Subject: Humanoid robot for remote-controlled data collection

Hello,

We make teleoperation rigs and sell them through dealers to robot-learning laboratories. Their users now want a full-size humanoid robot with two claws. An operator steers it at ordinary shelves while it records what it sees and does. We expect to sell 300 a year. Our dealers also do the repairs, so they should need few kinds of spare joint drive, and be able to change a worn battery with hand tools.

Our rig commands 28 body axes: six in each leg, seven in each arm and two in the neck. Each hand must take bottles up to 80 mm across and hold 3 kg in any posture of the arm. The shelves are 0.8 to 1.5 m above the floor, and we need at least 650 mm from the shoulder to the object. Other tools must fit in place of the claws, on an ISO 9409-1-31.5-4-M5 flange.

Standing straight, the robot must stay under 1.9 m to fit below our hoist. It should weigh about 55 kg and work for an hour on one charge. Our chargers are for 60 V packs. We need depth images from the head and from both hands, and a scan of the room all round.

It works indoors on level, dry floors at up to 35 °C, and always wears our fall tether, which has two snap hooks of 10 mm wire. A person standing behind it must be able to cut the power to every joint with one blow, while the computers go on recording.

Parts and assembly together should cost no more than 50,000 euros.

Could you send us a proposal?

Kind regards

---

**What the shelf and one standing leg ask**

The worst arm load is 3 kg at full stretch. The worst leg load is the whole robot on one leg with bent knees. I size the legs for 63 kg, because my estimate already lies above the 55 kg asked.

The upper arm is 284 mm, the forearm 125 and 112 to the wrist, then 20 between the wrist axes and 210 to the grip. That gives 751 mm. In the working stance the hip pitch axes are 548 mm above the ankles and the shoulders about 1,230 mm above the floor. At the lowest shelf the hand still reaches √(751² − 430²) = 616 mm forward.

The load alone asks 3 × 9.81 × 0.751 = 22 N m of the shoulder. The arm's own 4.6 kg, on average 0.36 m out, ask 4.6 × 9.81 × 0.36 = 16 more, so I reckon 38 N m.

In that stance the left knee lies 145 mm ahead of its ankle and the right one 160. On the right leg alone, with the weight over the ankle, the knee holds 63 × 9.81 × 0.16 = 99 N m, just inside its rated 100. With 3 kg in a claw it is 104, which only the peak rating covers. How long the motor bears that must be worked out; if a step takes longer, the knees must stand straighter. Hip roll holds the weight at 87 mm, or 54 N m.

**Twenty-eight axes from four drives**

One drive size everywhere would suit the dealers' shelves. But the bought parts of the large drive weigh 1.98 kg and those of the small one 0.55 kg, so large drives in the ten small places would add 14 kg. I use three built sizes and one bought servo:

| Drive | Places | Rated by its motor |
|---|---|---|
| Large, 6 | hip roll, hip pitch, knee | 3.7 × 29.16 × 0.97² = 102 N m |
| Medium, 4 | hip yaw, shoulder pitch | 1.6 × 26.69 × 0.97² = 40 N m |
| Small, 10 | shoulder roll, arm twist, elbow, ankles | 0.53 × 80.2 × 0.97³ = 39 N m |
| Servo, 8 | forearm, wrist, neck | 8.4 N m |

The cost aim decides that the three larger sizes are built here. 50,000 euros over 28 axes is under 1,800 each, before any computer or frame. So I buy frameless motors, planetary sets and crossed roller bearings, and put them into turned and milled 6061 housings. All three sizes share one construction, with the driver board and both encoders inside.

No drive has a brake. The tether is always on, and brakes would add mass to 28 joints. But a raised arm would drop when the power is cut, so the driver boards must then short the motor windings to slow it. The stop cuts their supply too, so each board needs a capacitor to keep the shorting transistors on until the arm is down. The model lacks this circuit so far.

**A hip that fits round its own motors**

Roll and yaw axes cross inside the hip cradle. I would like pitch to cross them too, but its bonded collar has a radius of 62.5 mm, and the yaw bracket's underside lies 43 mm down. Pitch must therefore lie more than 105.5 mm below; I set 120.

The roll drives stand out behind the pelvis. A trunnion and ball bearing in front give each cradle its second support. The hip bracket's cheek is 58 × 14 mm, and the rated roll torque bends it with 100,000 / (58 × 14² / 6) = 53 MPa.

The thigh has two sides. A 6 mm plate and a 20 mm wide collar take the roll torque as a couple 37 mm apart: 180 / 0.037 = 4.9 kN at the peak.

**Keeping weight away from the feet**

A knee drive on the knee axis would be simplest. It would put 1.98 kg of bought parts 280 mm from the hip, an inertia of 0.16 kg m². At 146 mm down the thigh it is 0.04.

A crank then works the knee through a parallelogram with 50 mm levers. A single rod would load the drive's bearing with 22 kN near dead centre. Two rods on opposite pins halve that, one pushing as the other pulls: 290 / (2 × 0.05 × sin 15°) = 11.2 kN each. In the rod's 9 × 12.6 mm section that is 99 MPa. Lugs on both sides of the thigh stop the straight knee.

Both ankle drives sit in the shank for the same reason. Two rods with ball ends pitch the foot together and roll it when opposed. The 110 N m peak holds the whole weight 110 / 618 = 0.178 m ahead of the ankle, just past the toe at 170 mm.

**Wrists and claws**

A servo rated 6 N m would be too weak in two places. On the upper wrist axis 3 kg ask 3 × 9.81 × 0.23 = 6.8, and the hand itself about 1.1 more. With the hand bent fully sideways, forearm twist needs about 7.6. So all eight servos are geared 1.4 times lower, for 6 × 1.4 = 8.4 N m, and forearm twist turns at 350° a second instead of 500. Toothed belts from 20 to 28 teeth raise the torque at the wrist to 11.8; I rate it at 10. They also let the two wrist axes lie 20 mm apart.

The claws are bought. At 3 N m each finger would press with 1.5 / 0.052 = 29 N. With a friction of 0.8 on rubber, which I assume and must measure on bottles, the pair would hold 46 N, against 29 N for 3 kg. A safe grip takes twice the load, so the claws are rated 4 N m, for 46 × 4 / 3 = 61 N, and their self-locking gearboxes hold on without power. I allow 50 g more for each claw. They open to 2 × (7.5 + 52 × sin 48°) = 92 mm.

**Power, stop and senses**

The pack is 60 V and 6 Ah, or 360 Wh. Computers, sensors and fans take about 100 W, which leaves some 260 W on average for the joints.

The stop button is high on the back. It opens two contactors in the drives' supply, while the computers' converters stay live. Two M8 eyes on the shoulder beam, with 20 mm openings, take the hooks.

The head is an open frame, so that the lidar under its crown can see out. A depth camera sits at the brow and one above each claw.

**Cables past moving joints**

Each limb has a supply pair and a CAN pair, passed from driver to driver. In the arms they run through 7.5 mm tubes in the built drives. The hips need 20 A, and those wires don't fit the tubes, so they loop outside between cable ties. The wrist cameras' USB cables also hang outside, with slack for every joint. They can snag, and the operator must watch them. A magnetic coupling at each wrist camera pulls apart, so that a caught cable doesn't drag a shelf's load down. Whether it parts before a full bottle tips is to be tested.

**Made three hundred times a year**

Most limb frames are milled from 7075-T6; forging dies would not pay at 300 to 600 a year. Trunk panels are laser-cut sheet. Milling asks for open pockets and cutter-sized corners.

Most covers are moulded in PC-ABS, with 2 mm walls on the limbs, 3 mm on chest and back, and draft from the parting. One wrist shell serves four places, so its tool makes 1,200 a year. The head's frame and covers, the bib, collar and thigh guards are printed in resin: undercuts, as in the head, would make tools costly. The plainer parts are still to be priced as mouldings.

**Building and repairing**

Drives are built and tested first. The legs go onto the roll mount, then come the trunk frame, battery, shoulder drives, neck and head, arms, equipped panels and wiring. Legs, elbows, neck and head get their covers as they are built; the other arm covers and the trunk's go on at the end, and only the eye bolts and the wrist cameras' outside cables follow them.

For a battery change, both waist covers come off, with five screws each, since the pack is held by two M5 screws at each side. Once these are out and its two leads are unplugged, the pack is lifted over the sill and drawn out through the side plate's window. A drive leaves as one unit, after its link and cables are released. At shoulder pitch and arm twist the mounting screws also hold its rear cap, which must be kept on; a hip pitch drive is also bonded into the thigh, and is the slow repair.

**Check against the request**

- 28 axes, 60 V and flange: met.
- Bottles of 80 mm: met, 92 mm.
- 3 kg in any posture: not shown yet. Estimated masses give about 7.6 of 8.4 N m at forearm twist, 7.9 of 10 at wrist roll and 38 of 40 at shoulder pitch. The servos' maker must still confirm that their gears bear 8.4. Shoulder roll has no reserve, with about 38 of 38 N m. If the weighed arms ask more, they must get lighter or the drives stronger motors.
- Reach and shelves: met, 751 mm against 650.
- Height: met, 785 to the hip roll axes + 685 to the neck pitch axis + 213 to the crown = 1,683 mm, under 1,900.
- About 55 kg: missed. I estimate 63 kg, to be weighed. Question to the buyer: will 63 kg do? If not, drives and frames must lose 8; how is still to be worked out, and the model doesn't have it.
- One hour: to be tested with real tasks.
- Images and room scan: met in equipment; the view past the head frame is to be tested.
- Tether: the hooks fit; a fall is to be tested.
- Stop: to be tested. The robot goes limp and hangs.
- 35 °C: to be tested.
- Few spares: met, with four sizes of drive, though the left and right elbows each need their own driver board, and shoulder pitch and arm twist longer dowels at the rear.
- Battery change with hand tools: met, 14 screws.
- 50,000 euros: not costed. Parts and assembly must be priced before release. Built drives, shared shells and plate-cut frames serve it.

Other weak spots stay open. The small drives' output screws hold about 80 N m by friction, against a peak of 65 in the arms. An ankle's peak pitch and roll torques together would ask 82, so the controller keeps each ankle drive to 65 too. The thigh would meet the hip cradle past −105°, so hip pitch ends there, by the controller's limit alone; it still needs a fixed stop. The controller must also keep leg and leg, claw and chest, and chin and shoulder apart. The head's threaded inserts are only bonded, and in the claw coupling and roll mount some threaded holes end close to other holes. The inserts' pull-out load and the walls between those holes are to be calculated before release.

Next:

1. Before release: try the shorted windings, claws and cable couplings with full bottles.
2. Before release: have the servos' maker confirm their gears for 8.4 N m, and weigh the arms with their claws, since shoulder roll has no reserve.
3. Before release: settle the weight with the buyer, since drives and frames depend on it.

design.py (build123d, millimetres) builds the pieces and their assembly, and ends with product, the parts list, where each made piece names the folder of its shop programs. Its other words: bodies: what moves as one, the first standing still; joins: how the copies of a body hold; joints: a tree, each at 0 in the pose drawn; loops: pins that close a linkage; couples: gears, screws, belts and cables; order: each copy with the way it comes from, and how far; show: about six seconds of the product at work; yearly: how many are made in a year; spec: the ratings, loads, sizes and flows of such a product; drives: what moves each axis; tools: tool points with their payload; balances: it walks, flies, swims or balances; harnesses: wires and cables with their ends, holds and runs, cut to length. Part 1 of 5:

FILE: design.py
"""Full-size humanoid robot with two claws: 28 body axes, about 63 kg.

Each link is drawn in its own frame, as on the left side with the limb hanging: X forward, Y left, Z up.
"""

import math
from bisect import bisect
from contextlib import contextmanager
from dataclasses import dataclass
from functools import cache
from itertools import accumulate

from build123d import *


# ---------------------------------------------------------------- Skeleton
HIP_X, HIP_Y, HIP_DROP = -8, 87, 120
THIGH = 280
SHANK, ANKLE_HEIGHT = 330, 55
SHOULDER_Y, SHOULDER_Z = 293, 510
UPPER_ARM, ELBOW_OFFSET, FOREARM, WRIST, WRIST_OFFSET, HAND = 284, 20, 125, 112, 20, 230
NECK_YAW_Z, NECK = 645, 40

LEAN, NOD = 3, 21
HIP_BEND = {"left": -29, "right": -25}
STANCE = 548  # height of the hip pitch axes above the ankles
ARM_POSE = {"left": (-100, 58, -79, -50, -24, -3, -24), "right": (11, -4, -8, -101, -10, 0, 20)}
CLAW_POSE = {"left": 0, "right": 42}

# Axis: travel in degrees, degrees a second, rated and peak N m.
# Travels are the joints' own. The controller must also keep other links apart: leg and leg, claw and chest, and chin and shoulder. Beyond -105 of hip pitch the thigh would meet the hip cradle.
AXES = {
    "hip roll": ((-18, 38), 400, 100, 180), "hip yaw": ((-50, 45), 500, 28, 75), "hip pitch": ((-105, 90), 500, 100, 200),
    "knee": ((0, 150), 500, 100, 290), "ankle pitch": ((-45, 20), 350, 44, 110), "ankle roll": ((-15, 15), 350, 44, 55),
    "shoulder pitch": ((-180, 90), 360, 40, 65), "shoulder roll": ((-20, 120), 360, 38, 65), "arm twist": ((-90, 90), 360, 22, 50),
    "elbow": ((-150, 0), 360, 22, 65), "forearm twist": ((-90, 90), 350, 8.4, 14), "wrist roll": ((-75, 40), 250, 10, 14),
    "wrist pitch": ((-40, 40), 250, 10, 14), "neck yaw": ((-80, 80), 180, 3, 5), "neck pitch": ((-25, 25), 180, 6, 12),
    "claw": ((-8, 48), 120, 4, 6),
}

# ---------------------------------------------------------------- Fits and fasteners
PRESS, SLIP, LEAD = 0.02, 0.04, 0.5  # interference and clearance on the diameter; lead-in chamfer
TIGHT, RIM_PRESS = 0.03, 0.08  # interference of needle cups; of a shield's rim
RUNNING = 0.025  # an f7 pin under its size, as a wrapped bush in an H7 hole wants it
BOND = 0.02  # play of a seat that takes retaining compound
HEX_PLAY, FLAT_PLAY = 0.1, 0.14  # taken off a shaft's hexagon or pair of flats, where a bought hub is bedded on it in retaining compound
DOWEL_TRAVEL = 0.5  # each way, of a dowel in its slot
DOWEL_PLAY = 0.08  # of a drive's two dowels, which clock a link or cap and catch an overload; the screws' friction carries the peak torque
PITCH = {2: 0.4, 2.5: 0.45, 3: 0.5, 4: 0.7, 5: 0.8, 6: 1, 8: 1.25}
CLEAR = {2: 2.4, 2.5: 2.9, 3: 3.4, 4: 4.5, 5: 5.5, 6: 6.6, 8: 9}
CAP_HEAD = {2: 3.8, 2.5: 4.5, 3: 5.5, 4: 7, 5: 8.5, 6: 10, 8: 13}  # ISO 4762
KEY = {2: 1.5, 2.5: 2, 3: 2.5, 4: 3, 5: 4, 6: 5, 8: 6}
SUNK_HEAD = 2.24  # ISO 10642, times the thread
BALL_BEARINGS = {"6700": (10, 11.4, 15, 4), "6900": (10, 13.8, 22, 6), "6802": (15, 17.9, 24, 5), "6902": (15, 19.2, 28, 7)}  # bore, inner ring, outside, width


# ---------------------------------------------------------------- Drive modules
@dataclass(frozen=True)
class Drive:
    """A joint module about Z. Its output face is z = 0, and it lies below."""
    size: str
    d: float
    length: float
    nose: float  # pilot of the case
    step: float  # from the output face to the mounting face
    plate: float  # thickness of what it is screwed to
    mount: tuple  # bolt circle, count, thread
    pilot: float  # H7 recess in the output
    output: tuple  # bolt circle, count, thread
    dowel: tuple  # in the output: diameter, length, how far it stands out
    bearing: tuple = ()  # bore, outside, width
    seal: tuple = ()  # bore, outside
    gear: tuple = ()  # outside, length, pitch circles of sun and ring
    stages: int = 2  # all alike, in one ring gear
    flats: float = 11  # of the first sun's seat
    motor: tuple = ()  # outside, bore, length
    phases: tuple = (60, 180, 300)  # angles of the stator's three pins
    floor: float = 1.5  # of the cap

    ring = property(lambda s: s.gear[3])
    ratio = property(lambda s: round((1 + s.ring / s.gear[2]) ** s.stages, 2))
    gear_z = property(lambda s: -LIP - s.bearing[2])
    shield_z = property(lambda s: s.gear_z - s.gear[1])
    stator_z = property(lambda s: s.shield_z - SHIELD - 0.5)
    rotor_z = property(lambda s: s.stator_z - s.motor[2])
    board_z = property(lambda s: s.rotor_z - BOARD_GAP)
    joint_z = property(lambda s: s.board_z - BOARD)
    disc_z = property(lambda s: s.joint_z - ENCODER_RISE - ENCODER_DISC[1])
    tail_z = property(lambda s: s.disc_z - TAIL_GAP - BALL_BEARINGS["6700"][3])
    seat = property(lambda s: s.motor[0] + 3)
    clamp = property(lambda s: s.bearing[1] - 1)  # thread in the nose


LARGE = Drive("Large", 120, 94, 102, 11, 6, (112, 12, 4), 40, (60, 8, 6), (6, 14, 6), (80, 96, 8), (85, 91), (99, 24, 20, 88), 2, 12, (100, 64, 36), (90, 180, 270), 2.5)  # 20, 34 and 88 teeth of module 1
MEDIUM = Drive("Medium", 98, 79, 85, 10, 5, (91, 8, 3), 25, (39, 8, 5), (4, 12, 6), (50, 80, 13), (62, 68), (81, 17, 18, 75), 2, 11, (82, 52, 30))  # 36, 57 and 150 teeth of module 0.5
SMALL = Drive("Small", 76, 68, 62, 10, 4, (69, 6, 3), 18, (30, 6, 4), (4, 12, 5), (40, 56, 8), (45, 51), (59, 21, 16, 53), 3, 11, (60, 38, 20))  # 32, 37 and 106 teeth of module 0.5
SERVO = Drive("Servo", 48, 46, 36, 6.5, 3, (42, 4, 2.5), 15, (20, 6, 3), (2.5, 6, 2.5))
LIP, SHIELD, BOARD, BOARD_GAP = 5, 2.5, 1.6, 3.4
SHAFT_D, SHAFT_BORE, SHAFT_COLLAR, SHAFT_FLATS, SHAFT_TAIL = 15, 9.5, 17.5, 13, 12
TUBE_D, TUBE_BORE, HUB_D, HUB_LENGTH, ROTOR_RECESS = 9, 7.5, 28, 13, 2.5
TUBE_STOP, TAIL_GAP, TAIL_SHOULDER, TAIL_BOSS = 4, 0.3, 13.5, 20  # depth of the tube's shoulder in the carrier; room beside its rear bearing; shoulder and boss for that in the cap
MOUTH, MOUTH_RADIUS, DISC_SPIGOT = 2.5, 2, 2  # length and rounding of the cap's cable entry; how far the rotor shaft enters its encoder disc
PILOT_DEPTH, SPIGOT, CABLE_HOLE = 2.5, 2, 12
GEAR_PIN, GEAR_PINS = 4, {"Small": (0, 180), "Medium": (0, 180), "Large": (0, 90, 180, 270)}
GEAR_PIN_DEPTH, STATOR_KEY = {"Small": 1, "Medium": 1, "Large": 1.5}, 1  # the ring gear keeps 1.2 tooth depths of steel between dowels and roots
CARRIER_PLATE, FLUTES = 2, {"Small": (80, 4.5), "Medium": (60, 4.5), "Large": (26, 5.5)}  # diameter and depth of the flutes between a housing's ribs
PLANET_BORE, CARRIER_RIM = {"Small": 10, "Medium": 16, "Large": 18}, 3  # of the planets' hollow pins; a carrier plate's rim round them
CASE_DOWEL, CASE_DOWEL_DEPTH, CASE_DOWEL_BESIDE = 3, 4, 5
RETAINER, TAIL_GROOVE = 0.8, 0.6  # thickness of the rotor's snap ring; its groove, on the diameter
CLAMP_PITCH, CLAMP_FACE, SPANNER_SLOT = 0.75, -0.5, (4, 1, 8)  # of the threaded rings on the output bearing; width, depth and count of their slots
BOARD_HOLE, BOARD_PLAY, BOARD_EAR, BOARD_SCREW = 11, 0.1, 2.5, 2
BOARD_EARS = {"Small": (39, 141), "Medium": (29, 151), "Large": (69, 159)}  # angles to each side, in the housing's ribs
ENCODER_DISC, ENCODER_RISE = (29, 2.1), 1.3  # diameter and thickness; from the board to the disc, 0.4 over its sensor
POLE_PAIRS, POLE_WIDTH, TRACK_SPACING = 32, 1.28, 3.6  # of a disc's master track; the nonius track lies that far inside it, with one pair fewer
MASTER_RADIUS = round(POLE_PAIRS * POLE_WIDTH / math.pi, 2)
SENSOR_RADIUS = MASTER_RADIUS - TRACK_SPACING / 2  # the iC-MU has a row of Hall sensors over each track, and its middle between them
UPRIGHT_RADIUS = {"Small": 21, "Medium": 27}
SOCKETS = {  # angle: plug, and whether it stands upright or looks out at the rim
    "Small": {120: ("XT30(2+2)", True), 240: ("XT30(2+2)", True), 0: ("XT30(2+2)", False)},
    "Medium": {120: ("XT30(2+2)", True), 240: ("XT30(2+2)", True)},
    "Large": {42: ("XT60", False), 318: ("XT60", False), 14: ("XT30(2+2)", False), 346: ("XT30(2+2)", False)}}
SOCKET_WINDOW, SOCKET_NOTCH, HOOD_PLAY = (17.6, 8.7), {"XT30(2+2)": 17.6, "XT60": 20.6}, 0.4
RIM_MOUTHS, RIM_RISE, UPRIGHT_MOUTH = {"XT60": 6, "XT30(2+2)": 7.7}, {"Small": 3, "Large": 5.2}, 8.1  # how far the sockets reach past the board's seat; heights over the board
HOODS = {"Supply plug": ("XT60", 15.7, 10.2, 12, 3.5, 4), "Bus plug": ("XT30(2+2)", 14.6, 10.2, 10, 6, 2), "Angled bus plug": ("XT30(2+2)", 14.6, 7.9, 10, 3.5, 2)}  # width of the socket, height, length, cheeks, grams
BLANKS = {"Supply socket blank": ("XT60", 15.7, 10.2, 5), "Rim socket blank": ("XT30(2+2)", 14.6, 5.8, 13), "Upright socket blank": ("XT30(2+2)", 14.6, 8.9, 3.5)}  # width of the socket, height, depth
PHASE_INSET, PHASE_HOLE = 3, 1.8
CAP_SCREWS = {"Small": (0, 2, 4), "Medium": (0, 2, 4, 6), "Large": (2, 4, 7, 9)}
SERVO_SOCKET_Z = -33

# ---------------------------------------------------------------- Trunk frame
PELVIS_Z, PELVIS = 85, 8
ROLL_FACE_X, ROLL_MOUNT, HANGER_X, HANGER = -78, 12, 62, 9
SIDE_Y, SIDE, FRAME_X, PANEL = 120, 6, 78, 3
BEAM_Z, BEAM = 591, 8
DECK_Z = PELVIS_Z + PELVIS
PITCH_FACE_Y = SIDE_Y + SIDE + MEDIUM.length
EYE_Y = 104

# ---------------------------------------------------------------- Leg
YAW_FACE_Z, CRADLE_WALL, CRADLE_TOP = -27, 10, 3
BRACKET_TOP, BRACKET_SIDE, BRACKET_HALF = 16, 14, 29
THIGH_GAP, THIGH_PLATE = 19, 6  # half the room between the thigh's two plates
KNEE_MOTOR = (10, -146)
HIP_COLLAR, HIP_COLLAR_PLAY = (2.5, 20), 0.1  # wall and width
KNEE_CRANK, KNEE_TOGGLE, KNEE_PIN = 50, 15, 15
KNEE_LEDGE = 40  # from the knee down to the shank's two ledges
KNEE_LUG, KNEE_LUG_CORNER, KNEE_LUG_PLAY = (33, 41), 3, 0.3  # the face of the stop that meets a ledge: from and to, rounding, and gap with the leg straight
ROD_PIN, PIN_ROOT, ROD_BUSH, ROD_EYE, ROD_WIDTH = 16, 0.5, (18, 12), 14, 9
THRUST_WASHER, THRUST_SEAT = (16, 30, 1.5), 1.4
ROD_SLOT, END_PLAY = 6.5, 0.2
THRUST_PLAY = 0.15  # at each thrust washer of knee and ankle
SHANK_HALF, ANKLE_MOTORS = 25, {"upper": (30, -114, -1), "lower": (30, -202, 1)}  # x, z, side of the crank
ANKLE_CRANK, ANKLE_RAISE, ANKLE_ROD_Y, ROD_END, BALL_WIDTH, BALL_BOSS = 45, 22, 45, 36, 11, 11.5  # cranks and heel point backward and ANKLE_RAISE degrees up
ANKLE_WEB, ROD_STUD, ROD_SCREWED_IN, LOCK_NUT = 7, 20, 12, 4
CROSS_X, CROSS_Y, ANKLE_PIN, ANKLE_LUG = 18, 13, 10, 30
ANKLE_WASHER = (10.2, 20, 1.5)
KNEE_CUP, ANKLE_CUP, CUP_SUNK = 12, 10, 0.2  # lengths of the needle cups; how far the knee's lie under its cheeks
SOLE, FOOT_PLATE, HEEL, TOE, FOOT_HALF = 5, 5, -80, 170, 50
FOOT_RIB = (15, 21, 16)  # inner side, outer side, height
FOOT_FLOOR, FOOT_BAYS = 2.5, ((-54, -10, 35), (-2, 48, 38), (56, 108, 41))  # pockets beside the ribs: from, to, outer side

# ---------------------------------------------------------------- Arm
ARM_FACE, ARM_PLATE = SMALL.length / 2, 8  # output faces of shoulder roll and elbow
TWIST_FACE_Z, FORK_BASE, YOKE_FLANGE, FRAME_FLANGE = -92, 12, 10, 8
YOKE_RING, ELBOW_RING, FOREARM_RING = 9, 7, 5.5
CHEEK_IN, CHEEK_OUT, WRIST_BASE = 15.5, 22.5, 6
BELT_PITCH, BELT_TEETH, BELT_WIDTH, SERVO_TEETH, SHAFT_TEETH = 5, 45, 15, 20, 28
BELT_CENTRES, BELT_SET = 52.1, 0.8  # and how far they can be set each way
PULLEY_WIDTH, WRIST_SHAFT, SHAFT_FLAT = 17.6, 10, 4
JACK_ANGLE, JACK_FACE = 25, 30  # of the set screws that tension a belt; from the servo's axis to the flats that their holes start on
FLANGE_Z, FLANGE = -88, (31.5, 4, 5)  # ISO 9409-1-31.5-4-M5
FLANGE_BOSS, FLANGE_PILOT, FLANGE_PIN, FLANGE_HEIGHT = 40, 20, 5, 6  # h8, H7 and H7 in that standard
COUPLING, COUPLING_SCREW_Z = (48, 10), -6.5
KNUCKLE, FINGER_LINK, LINK_OFFSET = (26, -42), 52, (-14, -12)
GRIP_X, FINGER_PAD = -18.5, 2
WRIST_CAMERA, CAMERA_TILT = (0, 66, -28), 30  # the camera's back, from the hand flange

# ---------------------------------------------------------------- Sockets and cable ways
X, Y, Z = Vector(1, 0, 0), Vector(0, 1, 0), Vector(0, 0, 1)
PLUGS = {"JST PA 4": (10.2, 5.5, 4.5), "JST PH 10": (22, 4.7, 4.5), "XT30": (10.4, 5.4, 6), "XT90": (21.2, 10.4, 10), "USB-A": (12.5, 5.1, 12), "USB-C": (8.4, 2.6, 6.5), "RJ45": (11.9, 8.3, 13), "M12 12": (12, 12, 9)}
PORTS = {  # plug, mouth, way out, way along the pins
    "Servo case": {angle: ("JST PA 4", (way * 24.1, 0, SERVO_SOCKET_Z), X * way, Y) for angle, way in ((0, 1), (180, -1))},
    "Motion computer": {"power": ("XT30", (-58.5, -38, 18), -X, Y), "buses": ("JST PH 10", (-58.5, 5, 18), -X, Y), "network": ("RJ45", (58.5, -36, 18), X, Y), "inertial": ("USB-A", (58.5, 5, 18), X, Y),
                        "service": ("RJ45", (10, 56, 18), Y, X)},
    "Vision computer": {"power": ("XT30", (-55, -35, 34), -X, Y), "right camera": ("USB-A", (-55, 0, 30), -X, Y), "left camera": ("USB-A", (55, 0, 30), X, Y), "network": ("RJ45", (55, 30, 18), X, Y),
                        "head camera": ("USB-A", (30, 55, 52), Y, X), "lidar": ("RJ45", (6, 55, 52), Y, X), "speaker": ("USB-A", (-36, 55, 52), Y, X)},
    "Service panel": {"left camera": ("USB-A", (31, 0, 56), Z, Y), "right camera": ("USB-A", (-31, 0, 56), Z, Y), "network": ("RJ45", (4, 0, 56), Z, X), "charge": ("XT30", (18, 0, 56), Z, Y)},
    "Battery": {"power": ("XT90", (14, 30, 90), Z, Y), "charge": ("XT30", (10, -50, 90), Z, Y)},
    "Inertial unit": {"data": ("USB-C", (10, 0, 16), Z, X)}, "Claw body": {angle: ("JST PA 4", (way * 31, 0, -19), X * way, Y) for angle, way in ((0, 1), (180, -1))},
    "Wrist camera": {"data": ("USB-C", (-21, 0, 11), -X, Y)}, "Head camera": {"data": ("USB-C", (42, -14.5, 10), -Y, X)}, "Lidar": {"data": ("M12 12", (-32.5, 0, 10), -X, Y)}}
TIE_MOUNT, TIE_SCREW, LEG_CABLE_HOLE = (12, 3.5), 8, (28, 56)
CRADLE_TIE, THIGH_TIE, SHANK_TIE = (-8, -6), (0, -236), (24, -60)  # the screwed mounts at the ends of the loops over hip and knee

# ---------------------------------------------------------------- Covers
WALL, TRUNK_WALL, SEAM = 2, 3, 0.4
DRAFT, BOSS_DRAFT, PIN_DRAFT = 1.5, 1, 0.6  # degrees


# ================================================================ Sketches and features
WAYS = {"x": X, "y": Y, "z": Z}
CENTRE = ((0, 0),)


def spot(axis, level, u, v):
    """The point (u, v) of a sketch across that axis: (y, z), (x, z) or (x, y)."""
    return Vector({"x": (level, u, v), "y": (u, level, v), "z": (u, v, level)}[axis])


def across(axis, level):
    return {"x": Plane.YZ.offset(level), "y": Plane.XZ.offset(-level), "z": Plane.XY.offset(level)}[axis]


def polar(radius, angle, at=(0, 0)):
    return at[0] + radius * math.cos(math.radians(angle)), at[1] + radius * math.sin(math.radians(angle))


def circle_of(pattern, at=(0, 0), turn=0):
    """The spots of a bolt circle; the direction turn falls midway between two."""
    return [polar(pattern[0] / 2, turn + 360 * (k + 0.5) / pattern[1], at) for k in range(pattern[1])]


def grid(us, vs):
    return [(u, v) for u in us for v in vs]


def shifted(spots, u, v):
    return [(a + u, b + v) for a, b in spots]


def both(*values):
    return [way * value for value in values for way in (1, -1)]


def disc(d, at=(0, 0)):
    return Face(Wire.make_circle(d / 2, Plane((*at, 0))))


def outline(*corners):
    """A polygon through corners (u, v), rounded where a corner has a radius (u, v, r)."""
    points, runs = [Vector(*c[:2]) for c in corners], []
    for k, (corner, point) in enumerate(zip(corners, points)):
        a, b = (points[k - 1] - point).normalized(), (points[(k + 1) % len(points)] - point).normalized()
        r, half = corner[2] if len(corner) > 2 else 0, math.radians(a.get_angle(b)) / 2
        runs.append((point + a * (r / math.tan(half)), point + (a + b).normalized() * (r / math.sin(half) - r), point + b * (r / math.tan(half))) if r else (point,))
    return closed(runs)


def closed(runs):
    """The face within points and three-point arcs, joined by straight lines."""
    edges = []
    for run, following in zip(runs, runs[1:] + runs[:1]):
        if len(run) == 3:
            edges.append(Edge.make_three_point_arc(*run))
        if (run[-1] - following[0]).length > 1e-6:
            edges.append(Edge.make_line(run[-1], following[0]))
    return Face(Wire(edges))


def wrap(*circles):
    """The outline of a band laid anticlockwise round circles (u, v, r); a negative radius is a hollow, 0 a corner."""
    ways = [math.degrees(math.atan2(b[1] - a[1], b[0] - a[0]) - math.acos((a[2] - b[2]) / math.dist(a[:2], b[:2]))) for a, b in zip(circles, circles[1:] + circles[:1])]
    runs = []
    for k, (u, v, r) in enumerate(circles):
        sweep = (ways[k] - ways[k - 1]) % (360 if r > 0 else -360)
        runs.append(tuple(Vector(*polar(r, ways[k - 1] + sweep * f, (u, v))) for f in ((0, 0.5, 1) if r else (0,))))
    return closed(runs)


def oblong(u0, u1, v0, v1, r=0):
    return outline((u0, v0, r), (u1, v0, r), (u1, v1, r), (u0, v1, r))


def symmetric(*corners):
    """An outline from its half at positive u."""
    return outline(*corners, *[(-c[0], *c[1:]) for c in corners[::-1]])


def dowel_slot(d, at):
    """For the second dowel of a pair that lies along v."""
    return wrap((at[0], at[1] - DOWEL_TRAVEL, d / 2), (at[0], at[1] + DOWEL_TRAVEL, d / 2))


def hexagon(flats, at=(0, 0)):
    return outline(*[polar(flats / math.sqrt(3), 60 * k, at) for k in range(6)])


def prism(sketch, axis, start, end):
    return Solid.extrude(across(axis, start) * sketch, WAYS[axis] * (end - start))


def pad(sketch, axis, start, end, mode=Mode.ADD):
    """Extrudes one sketch, or a list of them, along an axis from start to end."""
    faces = [across(axis, start) * face for face in (sketch if isinstance(sketch, list) else [sketch])]
    extrude(faces, amount=end - start, dir=WAYS[axis], mode=mode)


def pocket(sketch, axis, start, end):
    pad(sketch, axis, start, end, Mode.SUBTRACT)


def trim(sketch, axis):
    """Keeps what lies within the sketch, seen along the axis."""
    pad(sketch, axis, -900, 900, Mode.INTERSECT)


def spun(*points, at=(0, 0, 0), way=Z):
    """The solid of revolution of a profile of (diameter, height)."""
    profile = Plane.XZ * outline(*[(p[0] / 2, *p[1:]) for p in points])
    return Plane(at, z_dir=way) * Solid.revolve(profile, 360, Axis.Z)


def turned(*points, mode=Mode.ADD):
    """Revolves a profile of (diameter, z) about Z."""
    revolve(Plane.XZ * outline(*[(p[0] / 2, *p[1:]) for p in points]), Axis.Z, mode=mode)


def sleeve(bore, outside, start, end, mode=Mode.ADD):
    turned((bore, start), (outside, start), (outside, end), (bore, end), mode=mode)


def bores(profile, axis, start, end, spots):
    """Cuts a profile of (diameter, depth) at each spot, from start toward end."""
    way = WAYS[axis] * math.copysign(1, end - start)
    add([spun((0, 0), *profile, (0, profile[-1][1]), at=spot(axis, start, *s), way=way) for s in spots], mode=Mode.SUBTRACT)


def drilled(d, axis, start, end, spots=CENTRE):
    bores([(d, 0), (d, abs(end - start))], axis, start, end, spots)


def seat(d, axis, start, end, spots=CENTRE, lead=LEAD):
    """A bore with a lead-in chamfer at its mouth."""
    bores([(d + 2 * lead, 0), (d, lead), (d, abs(end - start))], axis, start, end, spots)


def countersunk(thread, axis, start, end, spots):
    seat(CLEAR[thread], axis, start, end, spots, (SUNK_HEAD * thread - CLEAR[thread]) / 2)


def thread_profile(thread, depth):
    core = round(thread - PITCH[thread], 2)
    return [(thread, 0), (thread, depth), (core, depth), (core, depth + 2 * PITCH[thread])]


def tapped(thread, axis, start, end, spots=CENTRE):
    """Blind threads, with the core hole two pitches deeper."""
    bores(thread_profile(thread, abs(end - start)), axis, start, end, spots)


def output_dowels(drive, at=(0, 0), turn=0):
    """Two, between the screws and to one side, so that a link fits one way only."""
    circle, count, _ = drive.output
    return [polar(circle / 2, turn + angle, at) for angle in both(360 / count)]


def case_dowels(drive, at=(0, 0), turn=0):
    """Two, each in the rib beside a screw, and not quite opposite."""
    circle, count, _ = drive.mount
    return [polar(circle / 2, turn + angle, at) for angle in both(360 * (count // 4 + 0.5) / count - math.degrees(2 * CASE_DOWEL_BESIDE / circle))]


def output_face(drive, axis, face, back, at=(0, 0), turn=0, sunk=False, bore=CABLE_HOLE):
    """Spigot, cable hole, dowel and screw holes where a link, from face to back, lies on a drive's output."""
    out, d = math.copysign(1, face - back), drive.pilot - SLIP
    add(spun((0, 0), (d, 0), (d, SPIGOT - LEAD), (d - 2 * LEAD, SPIGOT), (0, SPIGOT), at=spot(axis, face, *at), way=WAYS[axis] * out))
    drilled(bore, axis, face + out * SPIGOT, back, [at])
    drilled(drive.dowel[0] + DOWEL_PLAY, axis, face, back, output_dowels(drive, at, turn))
    if sunk:
        countersunk(drive.output[2], axis, back, face, circle_of(drive.output, at, turn))
    else:
        drilled(CLEAR[drive.output[2]], axis, back, face, circle_of(drive.output, at, turn))


def case_holes(drive, axis, face, back, at=(0, 0), turn=0, sunk=False):
    """Dowel and screw holes where either end of a drive's case lies on a link."""
    if drive is not SERVO:
        drilled(CASE_DOWEL + DOWEL_PLAY, axis, face, back, case_dowels(drive, at, turn))
    if sunk:
        countersunk(drive.mount[2], axis, back, face, circle_of(drive.mount, at, turn))
    else:
        drilled(CLEAR[drive.mount[2]], axis, face, back, circle_of(drive.mount, at, turn))


def mount_face(drive, axis, face, back, at=(0, 0), turn=0, sunk=False):
    """The same round the pilot bore for its nose."""
    seat(drive.nose, axis, face, back, [at])
    case_holes(drive, axis, face, back, at, turn, sunk)


def ports(piece):
    """Cuts the sockets of a bought unit."""
    for plug, at, out, row in PORTS[piece].values():
        width, height, depth = PLUGS[plug]
        mouth = disc(width) if width == height else oblong(-width / 2, width / 2, -height / 2, height / 2)
        extrude(Plane(at, row, out) * (mouth - oblong(-width / 3, width / 3, -height / 7, height / 7)), amount=depth, dir=-out, mode=Mode.SUBTRACT)


def mirrored(piece, plane=Plane.XZ):
    with BuildPart() as other:
        add(piece)
        mirror(about=plane, mode=Mode.REPLACE)
    return other.part


# ================================================================ Standard parts
def make_cap_screw(thread, length):
    with BuildPart() as screw:
        turned((0, -length), (thread, -length), (thread, 0), (CAP_HEAD[thread], 0), (CAP_HEAD[thread], thread), (0, thread))
        pocket(hexagon(KEY[thread]), "z", thread / 2, thread)
    return screw.part


def make_sunk_screw(thread, length):
    with BuildPart() as screw:
        turned((0, -length), (thread, -length), (thread, -(SUNK_HEAD - 1) * thread / 2), (SUNK_HEAD * thread, 0), (0, 0))
        pocket(hexagon(thread * 2 / 3), "z", -thread / 2, 0)
    return screw.part


def make_tapping_screw():
    with BuildPart() as screw:
        turned((0, -9.5), (0.6, -9.5), (2.9, -7.2), (2.9, 0), (5.5, 0), (5.5, 1.4), (3.6, 2.4), (0, 2.4))
        pocket([oblong(-1.4, 1.4, -0.3, 0.3), oblong(-0.3, 0.3, -1.4, 1.4)], "z", 1.2, 2.4)
    return screw.part


def make_ring(bore, outside, start, end):
    """Bearing rings, bushes, inserts, washers and dowels."""
    with BuildPart() as ring:
        sleeve(bore, outside, start, end)
    return ring.part


def make_pull_dowel():
    with BuildPart() as dowel:
        pad(disc(10), "z", 0, 20)
        drilled(5, "z", 20, 8)
    return dowel.part


def make_lock_nut():
    with BuildPart() as nut:
        pad(hexagon(13), "z", 0, LOCK_NUT)
        drilled(8, "z", 0, LOCK_NUT)
    return nut.part


def make_cable_bush(length):
    d = CABLE_HOLE - SLIP
    with BuildPart() as bush:
        turned((10, -length), (d, -length), (d, 0), (13.6, 0), (13.6, 0.8), (CABLE_HOLE, 0.8), (10, -0.5))
    return bush.part


def make_tie_mount(screwed):
    width, height = TIE_MOUNT
    with BuildPart() as mount:
        pad(oblong(-width / 2, width / 2, -width / 2, width / 2, 2), "z", 0, 1)
        pad(oblong(-4, 4, -2, 2), "z", 1, height)
        pocket(oblong(-1.6, 1.6, 1, height - 1), "y", -3, 3)
        if screwed:
            pad(oblong(3, TIE_SCREW + 5, -width / 2, width / 2, 2), "z", 0, height)
            countersunk(3, "z", height, 0, [(TIE_SCREW, 0)])
    return mount.part


def make_plug(name):
    """The hood, whose two cheeks pass the socket and fill the cap's opening."""
    kind, width, height, length, cheeks, _ = HOODS[name]
    half = SOCKET_NOTCH[kind] / 2 - HOOD_PLAY
    with BuildPart() as plug:
        pad(oblong(-half, half, -height / 2, height / 2, 1.6), "z", -cheeks, length)
        trim(symmetric((half + 1, -cheeks), (half + 1, length / 4), (half - 2.5, length)), "y")
        pocket(oblong(-width / 2, width / 2, -cheeks, 0), "y", -height, height)
        if "Angled" not in name:
            pocket(oblong(3.3 - half, half - 3.3, 1 - height / 2, height / 2 - 1, 2), "z", 1.5, length)
    return plug.part


def make_blank(name):
    """Shuts a spare socket, and is squeezed in the cap's opening."""
    kind, width, height, depth = BLANKS[name]
    half, upright = SOCKET_NOTCH[kind] / 2 + 0.1, "Upright" in name
    with BuildPart() as blank:
        pad(oblong(-half, half, -height / 2, height / 2, 1.7 * upright), "z", -depth, 1.5)
        pocket(oblong(-width / 2, width / 2, *both(2.9 if upright else height)[::-1]), "z", -depth, 0)
    return blank.part


def make_set_screw():
    with BuildPart() as screw:
        turned((0, -12), (2.3, -12), (3, -11.6), (3, 0), (0, 0))
        pocket(hexagon(1.5), "z", -2, 0)
    return screw.part


def make_inner_ring(number):
    bore, race, _, width = BALL_BEARINGS[number]
    return make_ring(bore, race, 0, width)


def make_outer_ring(number):
    _, race, outside, width = BALL_BEARINGS[number]
    return make_ring(race + 0.1, outside, 0, width)


# ================================================================ Sculpted bodies
def section(x, y0, y1, z0, z1, n, mid, slope, side):
    """The outline across X at x: y0 to y1 wide at height mid, z0 to z1 high. n: 2 an ellipse, 3 full, 6 nearly square; (above, below) if they differ. Both halves lean in from mid by slope, the draft."""
    y, half, edges = (y0 + y1) / 2, (y1 - y0) / 2, []
    for high, power in zip((z1 - mid, z0 - mid), n if isinstance(n, tuple) else (n, n)):
        if abs(high) < 1e-6:
            edges.append(Edge.make_line((x, y1, mid), (x, y0, mid)))
            continue
        lean = min(slope * abs(high), 0.6 * half)
        turns = [k * math.pi / 400 for k in range(401)]
        rise = [abs(math.sin(t)) ** (2 / power) if 0 < k < 400 else 0 for k, t in enumerate(turns)]
        fine = [(x, y + (half - lean * r) * math.copysign(abs(math.cos(t)) ** (2 / power), math.cos(t)), mid + high * r) for t, r in zip(turns, rise)]
        run = [0, *accumulate(map(math.dist, fine, fine[1:]))]
        spots = [(bisect(run, s := run[-1] * k / 12) - 1, s) for k in range(1, 12)]
        points = [Vector(fine[0]), *(Vector(fine[i]) + (Vector(fine[i + 1]) - fine[i]) * ((s - run[i]) / (run[i + 1] - run[i])) for i, s in spots), Vector(fine[-1])]
        ways = [Vector(0, -lean, way * high).normalized() * (run[-1] / 12) for way in (1, -1)]
        edges.append(Edge.make_spline(points, ways, parameters=list(range(13)), scale=False))
    return Wire([edges[side < 0], Edge.make_line((x, y0, mid), (x, y1, mid))] if side else edges)


def rounded(s, depth, how):
    """Rows that close the end s over depth: a "dome", a barrel about "y" or "z" (which narrows at its tip, for draft), or "flat" with an edge of that radius."""
    x, y0, y1, z0, z1, n, mid = s
    y, out = (y0 + y1) / 2, []
    for f in (0.08, 0.12, 0.2, 0.3, 0.4, 0.5, 0.6, 0.7, 0.8, 0.87, 0.93, 0.97, 0.99, 1):
        fy, fz = {"dome": (f, f), "y": (1, f), "z": (f, 1 - (1 - f) ** 4 * 1.3), "flat": (1, 1)}[how]
        edge = abs(depth) * (1 - f) * (how == "flat")
        out.append((x + depth * (1 - math.sqrt(1 - f * f)), y + (y0 - y) * fy + edge, y + (y1 - y) * fy - edge, mid + (z0 - mid) * fz + edge, mid + (z1 - mid) * fz - edge, n, mid))
    return out


def even(rows):
    """Rows at even steps, on curves that pass through the given ones and never overshoot them: a loft through uneven sections bulges."""
    flat = [(*r[:5], *(r[5] if isinstance(r[5], tuple) else (r[5], r[5])), r[6]) for r in rows]
    steps = [math.hypot(b[0] - a[0], max(abs(v - u) for u, v in zip(a[1:5], b[1:5]))) for a, b in zip(flat, flat[1:])]
    rates = [[(v - u) / h for u, v in zip(a, b)] for a, b, h in zip(flat, flat[1:], steps)]
    slopes = [rates[0], *([2 * p * q / (p + q) if p * q > 0 else 0 for p, q in zip(a, b)] for a, b in zip(rates, rates[1:])), rates[-1]]
    out, count = [], min(max(round(sum(steps) / 15), 20), 40)
    for i in range(count):
        s, k = i * sum(steps) / (count - 1), 0
        while k < len(steps) - 1 and s > steps[k]:
            s, k = s - steps[k], k + 1
        t, h = s / steps[k], steps[k]
        r = [(1 + 2 * t) * (1 - t) ** 2 * a + t * (1 - t) ** 2 * h * p + t * t * (3 - 2 * t) * b + t * t * (t - 1) * h * q for a, b, p, q in zip(flat[k], flat[k + 1], slopes[k], slopes[k + 1])]
        out.append((*r[:5], (r[5], r[6]), r[7]))
    return out


def laid(rows, wall, start, end, past):
    rows = [(*r[:5], r[5] if len(r) > 5 else 2.5, r[6] if len(r) > 6 else (r[3] + r[4]) / 2) for r in rows]
    if wall:
        slope = lambda k, i: (rows[min(k + 1, len(rows) - 1)][i] - rows[max(k - 1, 0)][i]) / (rows[min(k + 1, len(rows) - 1)][0] - rows[max(k - 1, 0)][0])
        rows = [(r[0], *(r[i] + wall * math.hypot(1, slope(k, i)) * (1 if i % 2 else -1) for i in range(1, 5)), *r[5:]) for k, r in enumerate(rows)]
    for way, how in ((1, start), (-1, end)):
        first, rest = (rows[0], rows[1:]) if way > 0 else (rows[-1], rows[-2::-1])
        first = (first[0] + way * (wall if how else -past * bool(wall)), *first[1:])
        rows = ((rounded(first, way * max(how[0] - wall, 1), how[1]) if how else [first]) + rest)[::way]
    return even(rows)


def body(rows, wall=0.0, start=None, end=None, side=0, past=1.0, draft=1.5, at=Plane.XY):
    """A smooth solid along X through rows (x, y0, y1, z0, z1, n, mid); n and mid may be left off; mid = z0 (a flat bottom) is for solid bodies with square or dome ends only.
    start, end: (depth, "dome", "y", "z" or "flat") closes that end inside the first or last x, round or with an edge radius, and the next row lies further in than depth; None cuts it square and leaves it open.
    With wall: the room inside, which runs past an open end. side: 1 or -1 gives only what lies above or below mid; a room then reaches 1 past it, so that a half shell is the one less the other. at: where X, Y and Z lie."""
    rows = [(*r[:6], r[6] - side * bool(wall)) for r in laid(rows, wall, start, end, past)]
    near = [(rows[max(k - 1, 0)], rows[min(k + 1, len(rows) - 1)]) for k in range(len(rows))]
    steep = [min(math.hypot(1, max(abs(b[1] - a[1]), abs(b[2] - a[2])) / (b[0] - a[0])), 4) for a, b in near]
    return Solid.make_loft([at * section(*r, math.tan(math.radians(draft)) * s, side) for r, s in zip(rows, steep)])


# ================================================================ Drive modules
def thread_depth(thread):
    return 2 * thread + 1.5


def gear_pins(drive):
    """Inner end and way out of each dowel that keys the ring gear to the housing."""
    return [(Vector(*polar(drive.gear[0] / 2 - GEAR_PIN_DEPTH[drive.size], a), drive.gear_z - drive.gear[1] / 2), Vector(*polar(1, a))) for a in GEAR_PINS[drive.size]]


def stator_pin(drive):
    """The same of the dowel that the stator's keyway slides over."""
    return Vector(drive.motor[0] / 2 - STATOR_KEY, 0, drive.stator_z - 12), X


def pin_holes(pins, d):
    add([Solid.make_cylinder(d / 2, 15, Plane(at, Z, way)) for at, way in pins], mode=Mode.SUBTRACT)


def ear_angles(drive):
    return sorted(both(*BOARD_EARS[drive.size]))


def board_screws(drive):
    return [polar(drive.seat / 2 + BOARD_SCREW, angle) for angle in ear_angles(drive)]


def board_outline(drive, play=0):
    """A disc with four ears, which clock it in the housing."""
    rim, reach, blend, circles = drive.seat / 2 - BOARD_PLAY, drive.seat / 2 + BOARD_SCREW, 0.8, []
    root, side = rim + blend + 0.01, BOARD_EAR + blend + 0.05
    spread = math.degrees(math.acos((root**2 + reach**2 - side**2) / (2 * root * reach)))
    for angle in ear_angles(drive):
        circles += [(*polar(root, angle - spread), play - blend), (*polar(reach, angle), BOARD_EAR + play), (*polar(root, angle + spread), play - blend), (0, 0, rim + play)]
    return wrap(*circles)


def make_housing(drive):
    """Bored from the rear in steps: thread for the clamp ring, output bearing, ring gear and shield, stator, and the ledge that the driver board is screwed to."""
    d, nose, back, thread = drive.d, drive.nose - (0.2 if drive is LARGE else SLIP), drive.joint_z, drive.mount[2]
    stator, gear, bearing, ledge = drive.motor[0] + SLIP, drive.gear[0] + BOND, drive.bearing[1] + BOND, drive.board_z
    flute_d, flute_depth = FLUTES[drive.size]
    with BuildPart() as housing:
        turned((drive.clamp + 0.4, -1), (nose - 1, -1), (nose, -1.5), (nose, -drive.step), (d, -drive.step), (d, back), (drive.seat - 1, back),
               (drive.seat - 1, ledge), (stator + 0.6, ledge), (stator, ledge + 0.3), (stator, drive.stator_z), (gear + 0.6, drive.stator_z), (gear, drive.stator_z + 0.3),
               (gear, drive.gear_z), (bearing + 0.6, drive.gear_z), (bearing, drive.gear_z + 0.3), (bearing, 0.2 - LIP), (drive.clamp, 0.2 - LIP), (drive.clamp, -1.2))
        pocket(board_outline(drive, BOARD_PLAY), "z", back, ledge)
        tapped(BOARD_SCREW, "z", ledge, ledge + thread_depth(BOARD_SCREW), board_screws(drive))
        pocket([disc(flute_d, at) for at in circle_of((d + flute_d - 2 * flute_depth, drive.mount[1]), turn=180 / drive.mount[1])], "z", back, -drive.step)
        for face, way in ((-drive.step, -1), (back, 1)):
            tapped(thread, "z", face, face + way * thread_depth(thread), circle_of(drive.mount))
            drilled(CASE_DOWEL - PRESS, "z", face, face + way * (CASE_DOWEL_DEPTH + 1), case_dowels(drive))
        pin_holes([*gear_pins(drive), stator_pin(drive)], GEAR_PIN - PRESS)
    return housing.part


def spanner_slots(drive):
    width, depth, count = SPANNER_SLOT
    pocket([Rot(0, 0, 360 * k / count) * oblong(drive.bearing[0] / 2 - 1, drive.d / 2, -width / 2, width / 2) for k in range(count)], "z", CLAMP_FACE, CLAMP_FACE - depth)


def make_bearing_nut(drive):
    """Clamps the output bearing's inner ring on the carrier's shoulder, and is the seal's track.
    Nut and clamp ring are tightened to 13 kN (large), 15 (medium) or 7 (small), so that the peak tilting moment lifts neither ring."""
    thread, track = drive.bearing[0], drive.seal[0]
    with BuildPart() as nut:
        turned((thread, CLAMP_FACE), (track - 0.6, CLAMP_FACE), (track, CLAMP_FACE - LEAD), (track, -LIP), (thread, -LIP))
        spanner_slots(drive)
    return nut.part


def make_clamp_ring(drive):
    """Screwed into the nose: clamps the output bearing's outer ring on the ring gear, and carries the seal."""
    bore = drive.seal[1]
    with BuildPart() as ring:
        turned((bore, CLAMP_FACE - LEAD), (bore + 0.6, CLAMP_FACE), (drive.clamp, CLAMP_FACE), (drive.clamp, -LIP), (bore, -LIP))
        spanner_slots(drive)
    return ring.part


def make_cap(drive):
    """Closes the rear, on two dowels, and carries the cable tube's sealed bearing. The sockets reach through it, so that their plugs stand free outside.
    In the two smaller sizes a lead enters the turning tube over the cap's rounded mouth, which stands still like its plug."""
    d, face, back, (width, depth), sockets = drive.d, drive.joint_z, -drive.length, SOCKET_WINDOW, SOCKETS[drive.size].items()
    floor, edge, bearing, relief = back + drive.floor, 2.5 if drive is LARGE else 0.1, BALL_BEARINGS["6700"][2] + BOND, drive.tail_z - TAIL_GAP
    with BuildPart() as cap:
        turned((0, back), (d - 2 * edge, back), (d, back + edge), (d, face), (drive.seat - 3, face), (drive.seat - 3, floor), (0, floor))
        pocket(board_outline(drive, BOARD_PLAY), "z", face, face - BOARD_SCREW - 0.4)
        if drive is LARGE:
            pad(disc(TAIL_BOSS), "z", floor, drive.disc_z - 1)
            seat(bearing, "z", drive.disc_z - 1, drive.tail_z, lead=0.3)
            drilled(TAIL_SHOULDER, "z", drive.tail_z, floor)
            drilled(CASE_DOWEL + DOWEL_PLAY, "z", face, face - CASE_DOWEL_DEPTH - 1, case_dowels(drive))
            drilled(CLEAR[drive.mount[2]], "z", back, face, [circle_of(drive.mount)[k] for k in CAP_SCREWS[drive.size]])
            pocket([wrap((*circle_of(drive.mount)[k], 4.5), (*circle_of((d + 9, drive.mount[1]))[k], 4.5)) for k in CAP_SCREWS[drive.size]], "z", back, back + drive.mount[2])
            drilled(3, "z", back, floor)  # for a tie mount
        else:
            radius, mouth = UPRIGHT_RADIUS[drive.size], relief - MOUTH
            turned((TUBE_BORE, back), (TUBE_BORE, mouth, MOUTH_RADIUS), (TAIL_BOSS - 3, mouth), (TAIL_BOSS, mouth + 1.5), (TAIL_BOSS, back))
            seat(bearing, "z", floor, drive.tail_z, lead=0.3)
            drilled(TAIL_SHOULDER, "z", drive.tail_z, relief)
            case_holes(drive, "z", face, back, sunk=True)
            pocket([Rot(0, 0, a) * oblong(radius - depth / 2, radius + depth / 2, -width / 2, width / 2, 1.6) for a, (_, upright) in sockets if upright], "z", back, floor)
        for a, (plug, upright) in sockets:
            if not upright:
                for inset, level, corner in ((17, floor, 0), (8, back, 4.2)) if drive is LARGE else ((13.5, back, 1.6),):
                    pocket(Rot(0, 0, a) * oblong(d / 2 - inset, d, *both(SOCKET_NOTCH[plug] / 2)[::-1], corner), "z", level, face)
    return cap.part


def make_shield(drive):
    """Wall between gears and motor, whose hub carries both rotor bearings."""
    d, top, bore = drive.gear[0] + BOND + RIM_PRESS, drive.shield_z, BALL_BEARINGS["6802"][2] + BOND
    with BuildPart() as shield:
        turned((bore + 1, top), (d - 1, top), (d, top - 0.5), (d, top - SHIELD), (HUB_D, top - SHIELD), (HUB_D, top - HUB_LENGTH),
               (bore - 3, top - HUB_LENGTH), (bore - 3, top - HUB_LENGTH + 1), (bore, top - HUB_LENGTH + 1), (bore, top - 0.5))
    return shield.part


def stage_pitch(drive):
    """Length of one stage of the reducer: its planets and their carrier plate."""
    return (drive.gear[1] - 1.5) / drive.stages


def make_rotor_shaft(drive):
    """Hollow: the sun on a hexagon, a collar, two bearings, the rotor on a second hexagon, where a snap ring keeps it, and a tail that centres the encoder disc."""
    d, sun, rotor, tail = SHAFT_D + 0.01, drive.flats + 1.5, SHAFT_FLATS + 1.5, SHAFT_TAIL - BOND
    front, collar, hub, ring, back = drive.shield_z + stage_pitch(drive) - 1, drive.shield_z - 2, drive.shield_z - HUB_LENGTH, drive.rotor_z + ROTOR_RECESS, drive.rotor_z - DISC_SPIGOT
    with BuildPart() as shaft:
        turned((SHAFT_BORE, front), (sun - 0.6, front), (sun, front - 0.3), (sun, collar + 3), (SHAFT_COLLAR, collar + 3), (SHAFT_COLLAR, collar), (d, collar), (d, hub + 0.5), (rotor, hub),
               (rotor, ring + 0.5), (tail, ring + 0.5), (tail, back + 0.3), (tail - 0.6, back), (SHAFT_BORE, back))
        sleeve(SHAFT_TAIL - TAIL_GROOVE, d, ring, ring - RETAINER, Mode.SUBTRACT)
        for flats, start, end in ((drive.flats, collar + 3.5, front), (SHAFT_FLATS, back, hub - 0.5)):
            pocket((disc(SHAFT_COLLAR) - hexagon(flats - HEX_PLAY)).face(), "z", start, end)
    return shaft.part


def make_cable_tube(drive):
    """Turns with the output and shields the cable from the rotor. It stops on a shoulder in the carrier, and the output's encoder disc stops on its rear journal."""
    d, journal, front, back = TUBE_D - BOND, BALL_BEARINGS["6700"][0] + 0.01, -TUBE_STOP, drive.tail_z
    with BuildPart() as tube:
        turned((TUBE_BORE, front), (d - 0.6, front), (d, front - 0.5), (d, drive.disc_z), (journal, drive.disc_z), (journal, back + 0.5), (journal - 0.6, back),
               (TUBE_BORE + 2 * LEAD, back), (TUBE_BORE, back + LEAD))
    return tube.part


def make_driver_board(drive):
    with BuildPart() as board:
        pad(board_outline(drive), "z", 0, BOARD)
        drilled(BOARD_HOLE, "z", 0, BOARD)
        drilled(BOARD_SCREW + 0.2, "z", 0, BOARD, board_screws(drive))
        drilled(PHASE_HOLE, "z", 0, BOARD, [polar(drive.motor[0] / 2 - PHASE_INSET, a) for a in drive.phases])
    return board.part


def make_roller_ring(drive, outer):
    bore, outside, _ = drive.bearing
    race = (bore + outside) / 2
    return make_ring(*((race + 0.05, outside) if outer else (bore, race - 0.05)), drive.gear_z, -LIP)


def make_snap_ring(shaft, groove):
    """Keeps the rotor on its shaft."""
    with BuildPart() as ring:
        sleeve(shaft - groove, shaft + 3, 0, RETAINER)
        pocket(oblong(0, shaft, -1.5, 1.5), "z", 0, RETAINER)
    return ring.part


def make_seal(drive):
    """As fitted, with rim and lip squeezed."""
    bore, outside = drive.seal
    with BuildPart() as seal:
        turned((outside, -1.5), (outside, -4.5), (outside - 2, -4.5), (outside - 2, -2.5), (bore + 3, -2.5), (bore + 1.5, -3.8), (bore, -3.8), (bore, -3), (bore + 1.5, -1.5))
    return seal.part


def make_ring_gear(drive):
    with BuildPart() as ring:
        sleeve(drive.ring, drive.gear[0], drive.shield_z, drive.gear_z)
        if drive is LARGE:
            drilled(drive.ring + 3, "z", drive.gear_z, drive.gear_z - 1)  # the teeth stop short of the output bearing's inner ring
        pin_holes(gear_pins(drive), GEAR_PIN)
    return ring.part

def make_carrier(drive):
    """The reducer's output flange, hollow inside its bolt circle, and its stages of three planets on hollow pins. Planets and inner stages turn on their own."""
    bore, sun, top, pitch = drive.bearing[0], drive.gear[2], drive.gear_z, stage_pitch(drive)
    planet, orbit, hollow_pin = (drive.ring - sun) / 2 - 0.4, (drive.ring + sun) / 2, PLANET_BORE[drive.size]
    with BuildPart() as carrier:
        turned((drive.pilot + 1, 0), (bore - 1, 0), (bore, -0.5), (bore, -LIP), (bore + PRESS, -LIP), (bore + PRESS, top), (bore + 4, top), (bore + 4, top - CARRIER_PLATE), (TUBE_D, top - CARRIER_PLATE),
               (TUBE_D, -TUBE_STOP), (TUBE_BORE, -TUBE_STOP), (TUBE_BORE, -PILOT_DEPTH, 1), (drive.pilot, -PILOT_DEPTH), (drive.pilot, -0.5))
        sleeve(TUBE_D + 2 * CARRIER_PLATE, drive.output[0] - drive.output[2] - CARRIER_RIM, top - CARRIER_PLATE, -PILOT_DEPTH - CARRIER_PLATE, Mode.SUBTRACT)
        for stage in range(drive.stages):
            level, pins = top - stage * pitch, circle_of((orbit, 3), turn=60 * stage)
            if stage:  # its carrier plate bears the sun of the next
                pad((wrap(*[(*at, hollow_pin / 2 + CARRIER_RIM) for at in pins]) - disc(TUBE_D + 1)).face(), "z", level - CARRIER_PLATE, level)
                sleeve(TUBE_D + 1, sun, level, level + pitch - CARRIER_PLATE - 0.5)
            pad([disc(planet, at) for at in pins], "z", level - CARRIER_PLATE, level - pitch)
            drilled(hollow_pin, "z", level - pitch, level if stage else level - CARRIER_PLATE, pins)
        drilled(drive.output[2], "z", 0, -thread_depth(drive.output[2]), circle_of(drive.output))
        output_dowel_holes(drive)
    return carrier.part


def output_dowel_holes(drive):
    d, length, proud = drive.dowel
    drilled(d - PRESS, "z", 0, proud - length, output_dowels(drive))


def make_sun(drive):
    with BuildPart() as sun:
        pad((disc(drive.gear[2]) - hexagon(drive.flats)).face(), "z", drive.shield_z + 1, drive.shield_z + stage_pitch(drive) - 1)
        drilled(drive.flats + 2.5, "z", drive.shield_z + 1, drive.shield_z + 1.5)
    return sun.part


def make_stator(drive):
    outside, bore, _ = drive.motor
    with BuildPart() as stator:
        turned((bore, drive.stator_z), (outside, drive.stator_z), (outside, drive.rotor_z + 3), (outside - 2, drive.rotor_z + 3), (outside - 2, drive.rotor_z),
               (bore + 3, drive.rotor_z), (bore + 3, drive.rotor_z + 3), (bore, drive.rotor_z + 3))
        pocket([Rot(0, 0, 15 + 30 * k) * oblong(bore / 2 - 1, outside / 2 - 3, -0.6, 0.6) for k in range(12)], "z", drive.rotor_z, drive.stator_z)
        pocket(oblong(outside / 2 - STATOR_KEY - 0.2, outside, *both((GEAR_PIN + SLIP) / 2)[::-1]), "z", drive.rotor_z, drive.stator_z)
        pad([disc(1.6, polar(outside / 2 - PHASE_INSET, a)) for a in drive.phases], "z", drive.rotor_z, drive.board_z - BOARD - 0.5)
    return stator.part


def make_rotor(drive):
    """A bell on a long hub, whose end bears on the inner ring of the rear bearing."""
    outside, back, hub = drive.motor[1] - 1, drive.rotor_z, drive.shield_z - HUB_LENGTH
    bell, web = max(HUB_D + 1, outside - 11), back + ROTOR_RECESS + 2
    with BuildPart() as rotor:
        turned((0, back), (outside, back), (outside, drive.stator_z - 1), (bell, drive.stator_z - 1), (bell, web), (20, web), (20, hub - 1), (SHAFT_COLLAR, hub), (SHAFT_COLLAR, hub + 1), (0, hub + 1))
        drilled(SHAFT_D + 0.2, "z", hub + 1, hub - 1)
        drilled(17, "z", back, back + ROTOR_RECESS)
        pocket(hexagon(SHAFT_FLATS), "z", back, hub)
    return rotor.part


def make_servo_case():
    back, step, thread = -SERVO.length, -SERVO.step, SERVO.mount[2]
    with BuildPart() as case:
        turned((32.1, -1), (SERVO.nose - 1, -1), (SERVO.nose - SLIP, -1.5), (SERVO.nose - SLIP, step), (SERVO.d, step), (SERVO.d, back + 1), (SERVO.d - 2, back),
               (TUBE_D + 5, back), (TUBE_D, back + 2.5), (TUBE_D, -10.1), (32.1, -10.1))
        drilled(thread, "z", step, step - thread_depth(thread), circle_of(SERVO.mount))
        drilled(thread, "z", back, back + thread_depth(thread), circle_of(SERVO.mount))
        pad(oblong(-6, 6, SERVO_SOCKET_Z - 3.5, SERVO_SOCKET_Z + 3.5), "x", 20, SERVO.d / 2 + 0.1)
        pad(oblong(-6, 6, SERVO_SOCKET_Z - 3.5, SERVO_SOCKET_Z + 3.5), "x", -20, -SERVO.d / 2 - 0.1)
        ports("Servo case")
    return case.part


def make_servo_output():
    with BuildPart() as output:
        turned((SERVO.pilot, 0), (32, 0), (32, -10), (TUBE_D, -10), (TUBE_D, -PILOT_DEPTH), (SERVO.pilot, -PILOT_DEPTH))
        drilled(SERVO.output[2], "z", 0, -thread_depth(SERVO.output[2]), circle_of(SERVO.output))
        output_dowel_holes(SERVO)
    return output.part


# ================================================================ Leg
CRADLE_BACK, CRADLE_FRONT, CRADLE_HALF = ROLL_FACE_X - HIP_X, HANGER_X - HIP_X - 2, 57
THIGH_OUT = THIGH_GAP + THIGH_PLATE
HIP_FACE_Y, KNEE_FACE_Y = -THIGH_GAP - LARGE.step, THIGH_OUT - LARGE.step
THIGH_RING = LARGE.d / 2 + 2
THIGH_BOLTS, THIGH_DOWELS = [(-46, -62), (-46, -92), (-14, -74), (32, -72)], [(-34, -76), (18, -73)]
THIGH_COVER_STAY, THIGH_GUARD_SCREWS, THIGH_SEAM = [polar(45, -18, KNEE_MOTOR)], THIGH_BOLTS[:2], -64
THIGH_COVERS = {True: (42, grid((4, 16), [-57]), []), False: (50, grid(both(9), [-84]), THIGH_COVER_STAY)}  # upper and lower: face of the frame, screws in it, screw in the plate
KNEE_SPAN = math.hypot(KNEE_MOTOR[0], THIGH + KNEE_MOTOR[1])
KNEE_TILT = math.degrees(math.asin(KNEE_MOTOR[0] / KNEE_SPAN))
KNEE_LEVERS = [polar(way * KNEE_CRANK, 90 - KNEE_TILT - KNEE_TOGGLE) for way in (1, -1)]
KNEE_END = [(0, -THIGH, 22), *[(x, KNEE_LUG_CORNER + KNEE_LUG_PLAY - KNEE_LEDGE - THIGH, KNEE_LUG_CORNER) for x in KNEE_LUG], (60, -THIGH, -30)]  # both sides of the thigh end in a lug, which stops the knee before a rod meets its pin
HEEL_BALL = polar(ANKLE_CRANK, 180 - ANKLE_RAISE)
ANKLE_FACE_Y = SHANK_HALF - SMALL.plate + SMALL.step
SHIN_X, SHIN_PARTING, SHIN_SCREWS = 71.5, ANKLE_MOTORS["upper"][0], grid(both(12), [-158])
KNEE_CHEEK = THIGH_GAP + THRUST_SEAT - THRUST_WASHER[2] - THRUST_PLAY
LUG_IN, FORK_IN = (half + ANKLE_WASHER[2] + THRUST_PLAY for half in (CROSS_X, CROSS_Y))
FOOT_TOP = SOLE + FOOT_PLATE - ANKLE_HEIGHT
ANKLE_BOLTS, SHOE_SCREWS = grid((-34, 25), both(8)), [(-64, 0), (120, 29), (120, -29)]


def make_hip_cradle():
    """Turns on the roll drive and its trunnion, and carries the yaw drive."""
    floor, back, front, half = YAW_FACE_Z + MEDIUM.step, CRADLE_BACK, CRADLE_FRONT, CRADLE_HALF
    under, wall = floor - MEDIUM.plate, CRADLE_BACK + CRADLE_WALL
    with BuildPart() as cradle:
        pad(outline((back, -44, 6), (-24, -half, 30), (28, -half, 40), (front, -20), (front, 20), (28, half, 40), (-24, half, 30), (back, 44, 6)), "z", under, CRADLE_TOP)
        pad(wrap((-38, under - 2, 0), (0, -8, 30), (38, under - 2, 0), (8, 8, 30), (-8, 8, 30)), "x", back, wall)
        pad(symmetric((20, under), (20, 20, 12)), "x", front - 12, front)
        pocket(wrap((wall + 8.2, -33, 8.2), (0, 0, 50), (wall + 8.2, 33, 8.2)), "z", floor, CRADLE_TOP)
        mount_face(MEDIUM, "z", floor, under)
        output_face(LARGE, "x", back, wall, turn=90, bore=30)
        seat(15 - PRESS, "x", front, 0)
        drilled(11, "x", front, 0, [at for at in circle_of(LARGE.output) if floor < at[1] < 0])  # for the driver of two of the screws
        for way in (1, -1):
            drilled(3, "y", way * half, way * 49, shifted([CRADLE_TIE], TIE_SCREW, 0))
    return cradle.part


def make_trunnion():
    with BuildPart() as pin:
        turned((8, -12), (14, -12), (15, -11), (15, 0), (18, 0), (18, 2), (15, 2), (15, 8.5), (14, 9), (8, 9))
    return pin.part


def make_hip_bracket():
    """Hangs on the yaw drive; the pitch drive's output is screwed to its cheek."""
    inner, under, half = HIP_FACE_Y - BRACKET_SIDE, YAW_FACE_Z - BRACKET_TOP, BRACKET_HALF
    with BuildPart() as bracket:
        pad(wrap((-half, inner, 0), (half, inner, 0), (0, 0, half)), "z", under, YAW_FACE_Z)
        pad(outline((inner, under), (0, under + 1), (0, under), (HIP_FACE_Y, under, 7), (HIP_FACE_Y, -HIP_DROP), (inner, -HIP_DROP)), "x", -half, half)
        pad(wrap((half, -70, 0), (-half, -70, 0), (0, -HIP_DROP, 39)), "y", inner, HIP_FACE_Y)
        output_face(MEDIUM, "z", YAW_FACE_Z, under, turn=90, bore=20)
        output_face(LARGE, "y", HIP_FACE_Y, inner, (0, -HIP_DROP), -90, sunk=True, bore=34)
    return bracket.part


def make_thigh_plate():
    """Inner side of the thigh, with the hip pitch drive."""
    with BuildPart() as plate:
        pad(wrap((0, 0, THIGH_RING), (*KNEE_MOTOR, THIGH_RING), *KNEE_END, (*KNEE_MOTOR, THIGH_RING - 12), (62, -58, -20)), "y", -THIGH_OUT, -THIGH_GAP)
        mount_face(LARGE, "y", -THIGH_GAP, -THIGH_OUT, turn=180)
        pocket(wrap((*KNEE_MOTOR, 40), (3, -226, 16)), "y", -THIGH_OUT, -THIGH_GAP)
        drilled(CLEAR[6], "y", -THIGH_OUT, -THIGH_GAP, THIGH_BOLTS)
        countersunk(6, "y", -THIGH_OUT, -THIGH_GAP, THIGH_BOLTS)
        drilled(3, "y", -THIGH_OUT, -THIGH_GAP, THIGH_COVER_STAY)
        drilled(5 + PRESS, "y", -THIGH_OUT, -THIGH_GAP, THIGH_DOWELS)
        drilled(THRUST_WASHER[1] + 0.2, "y", -THIGH_GAP, -THIGH_GAP - THRUST_SEAT, [(0, -THIGH)])
        seat(KNEE_PIN, "y", -THIGH_GAP - THRUST_SEAT, -THIGH_OUT, [(0, -THIGH)])
    return plate.part
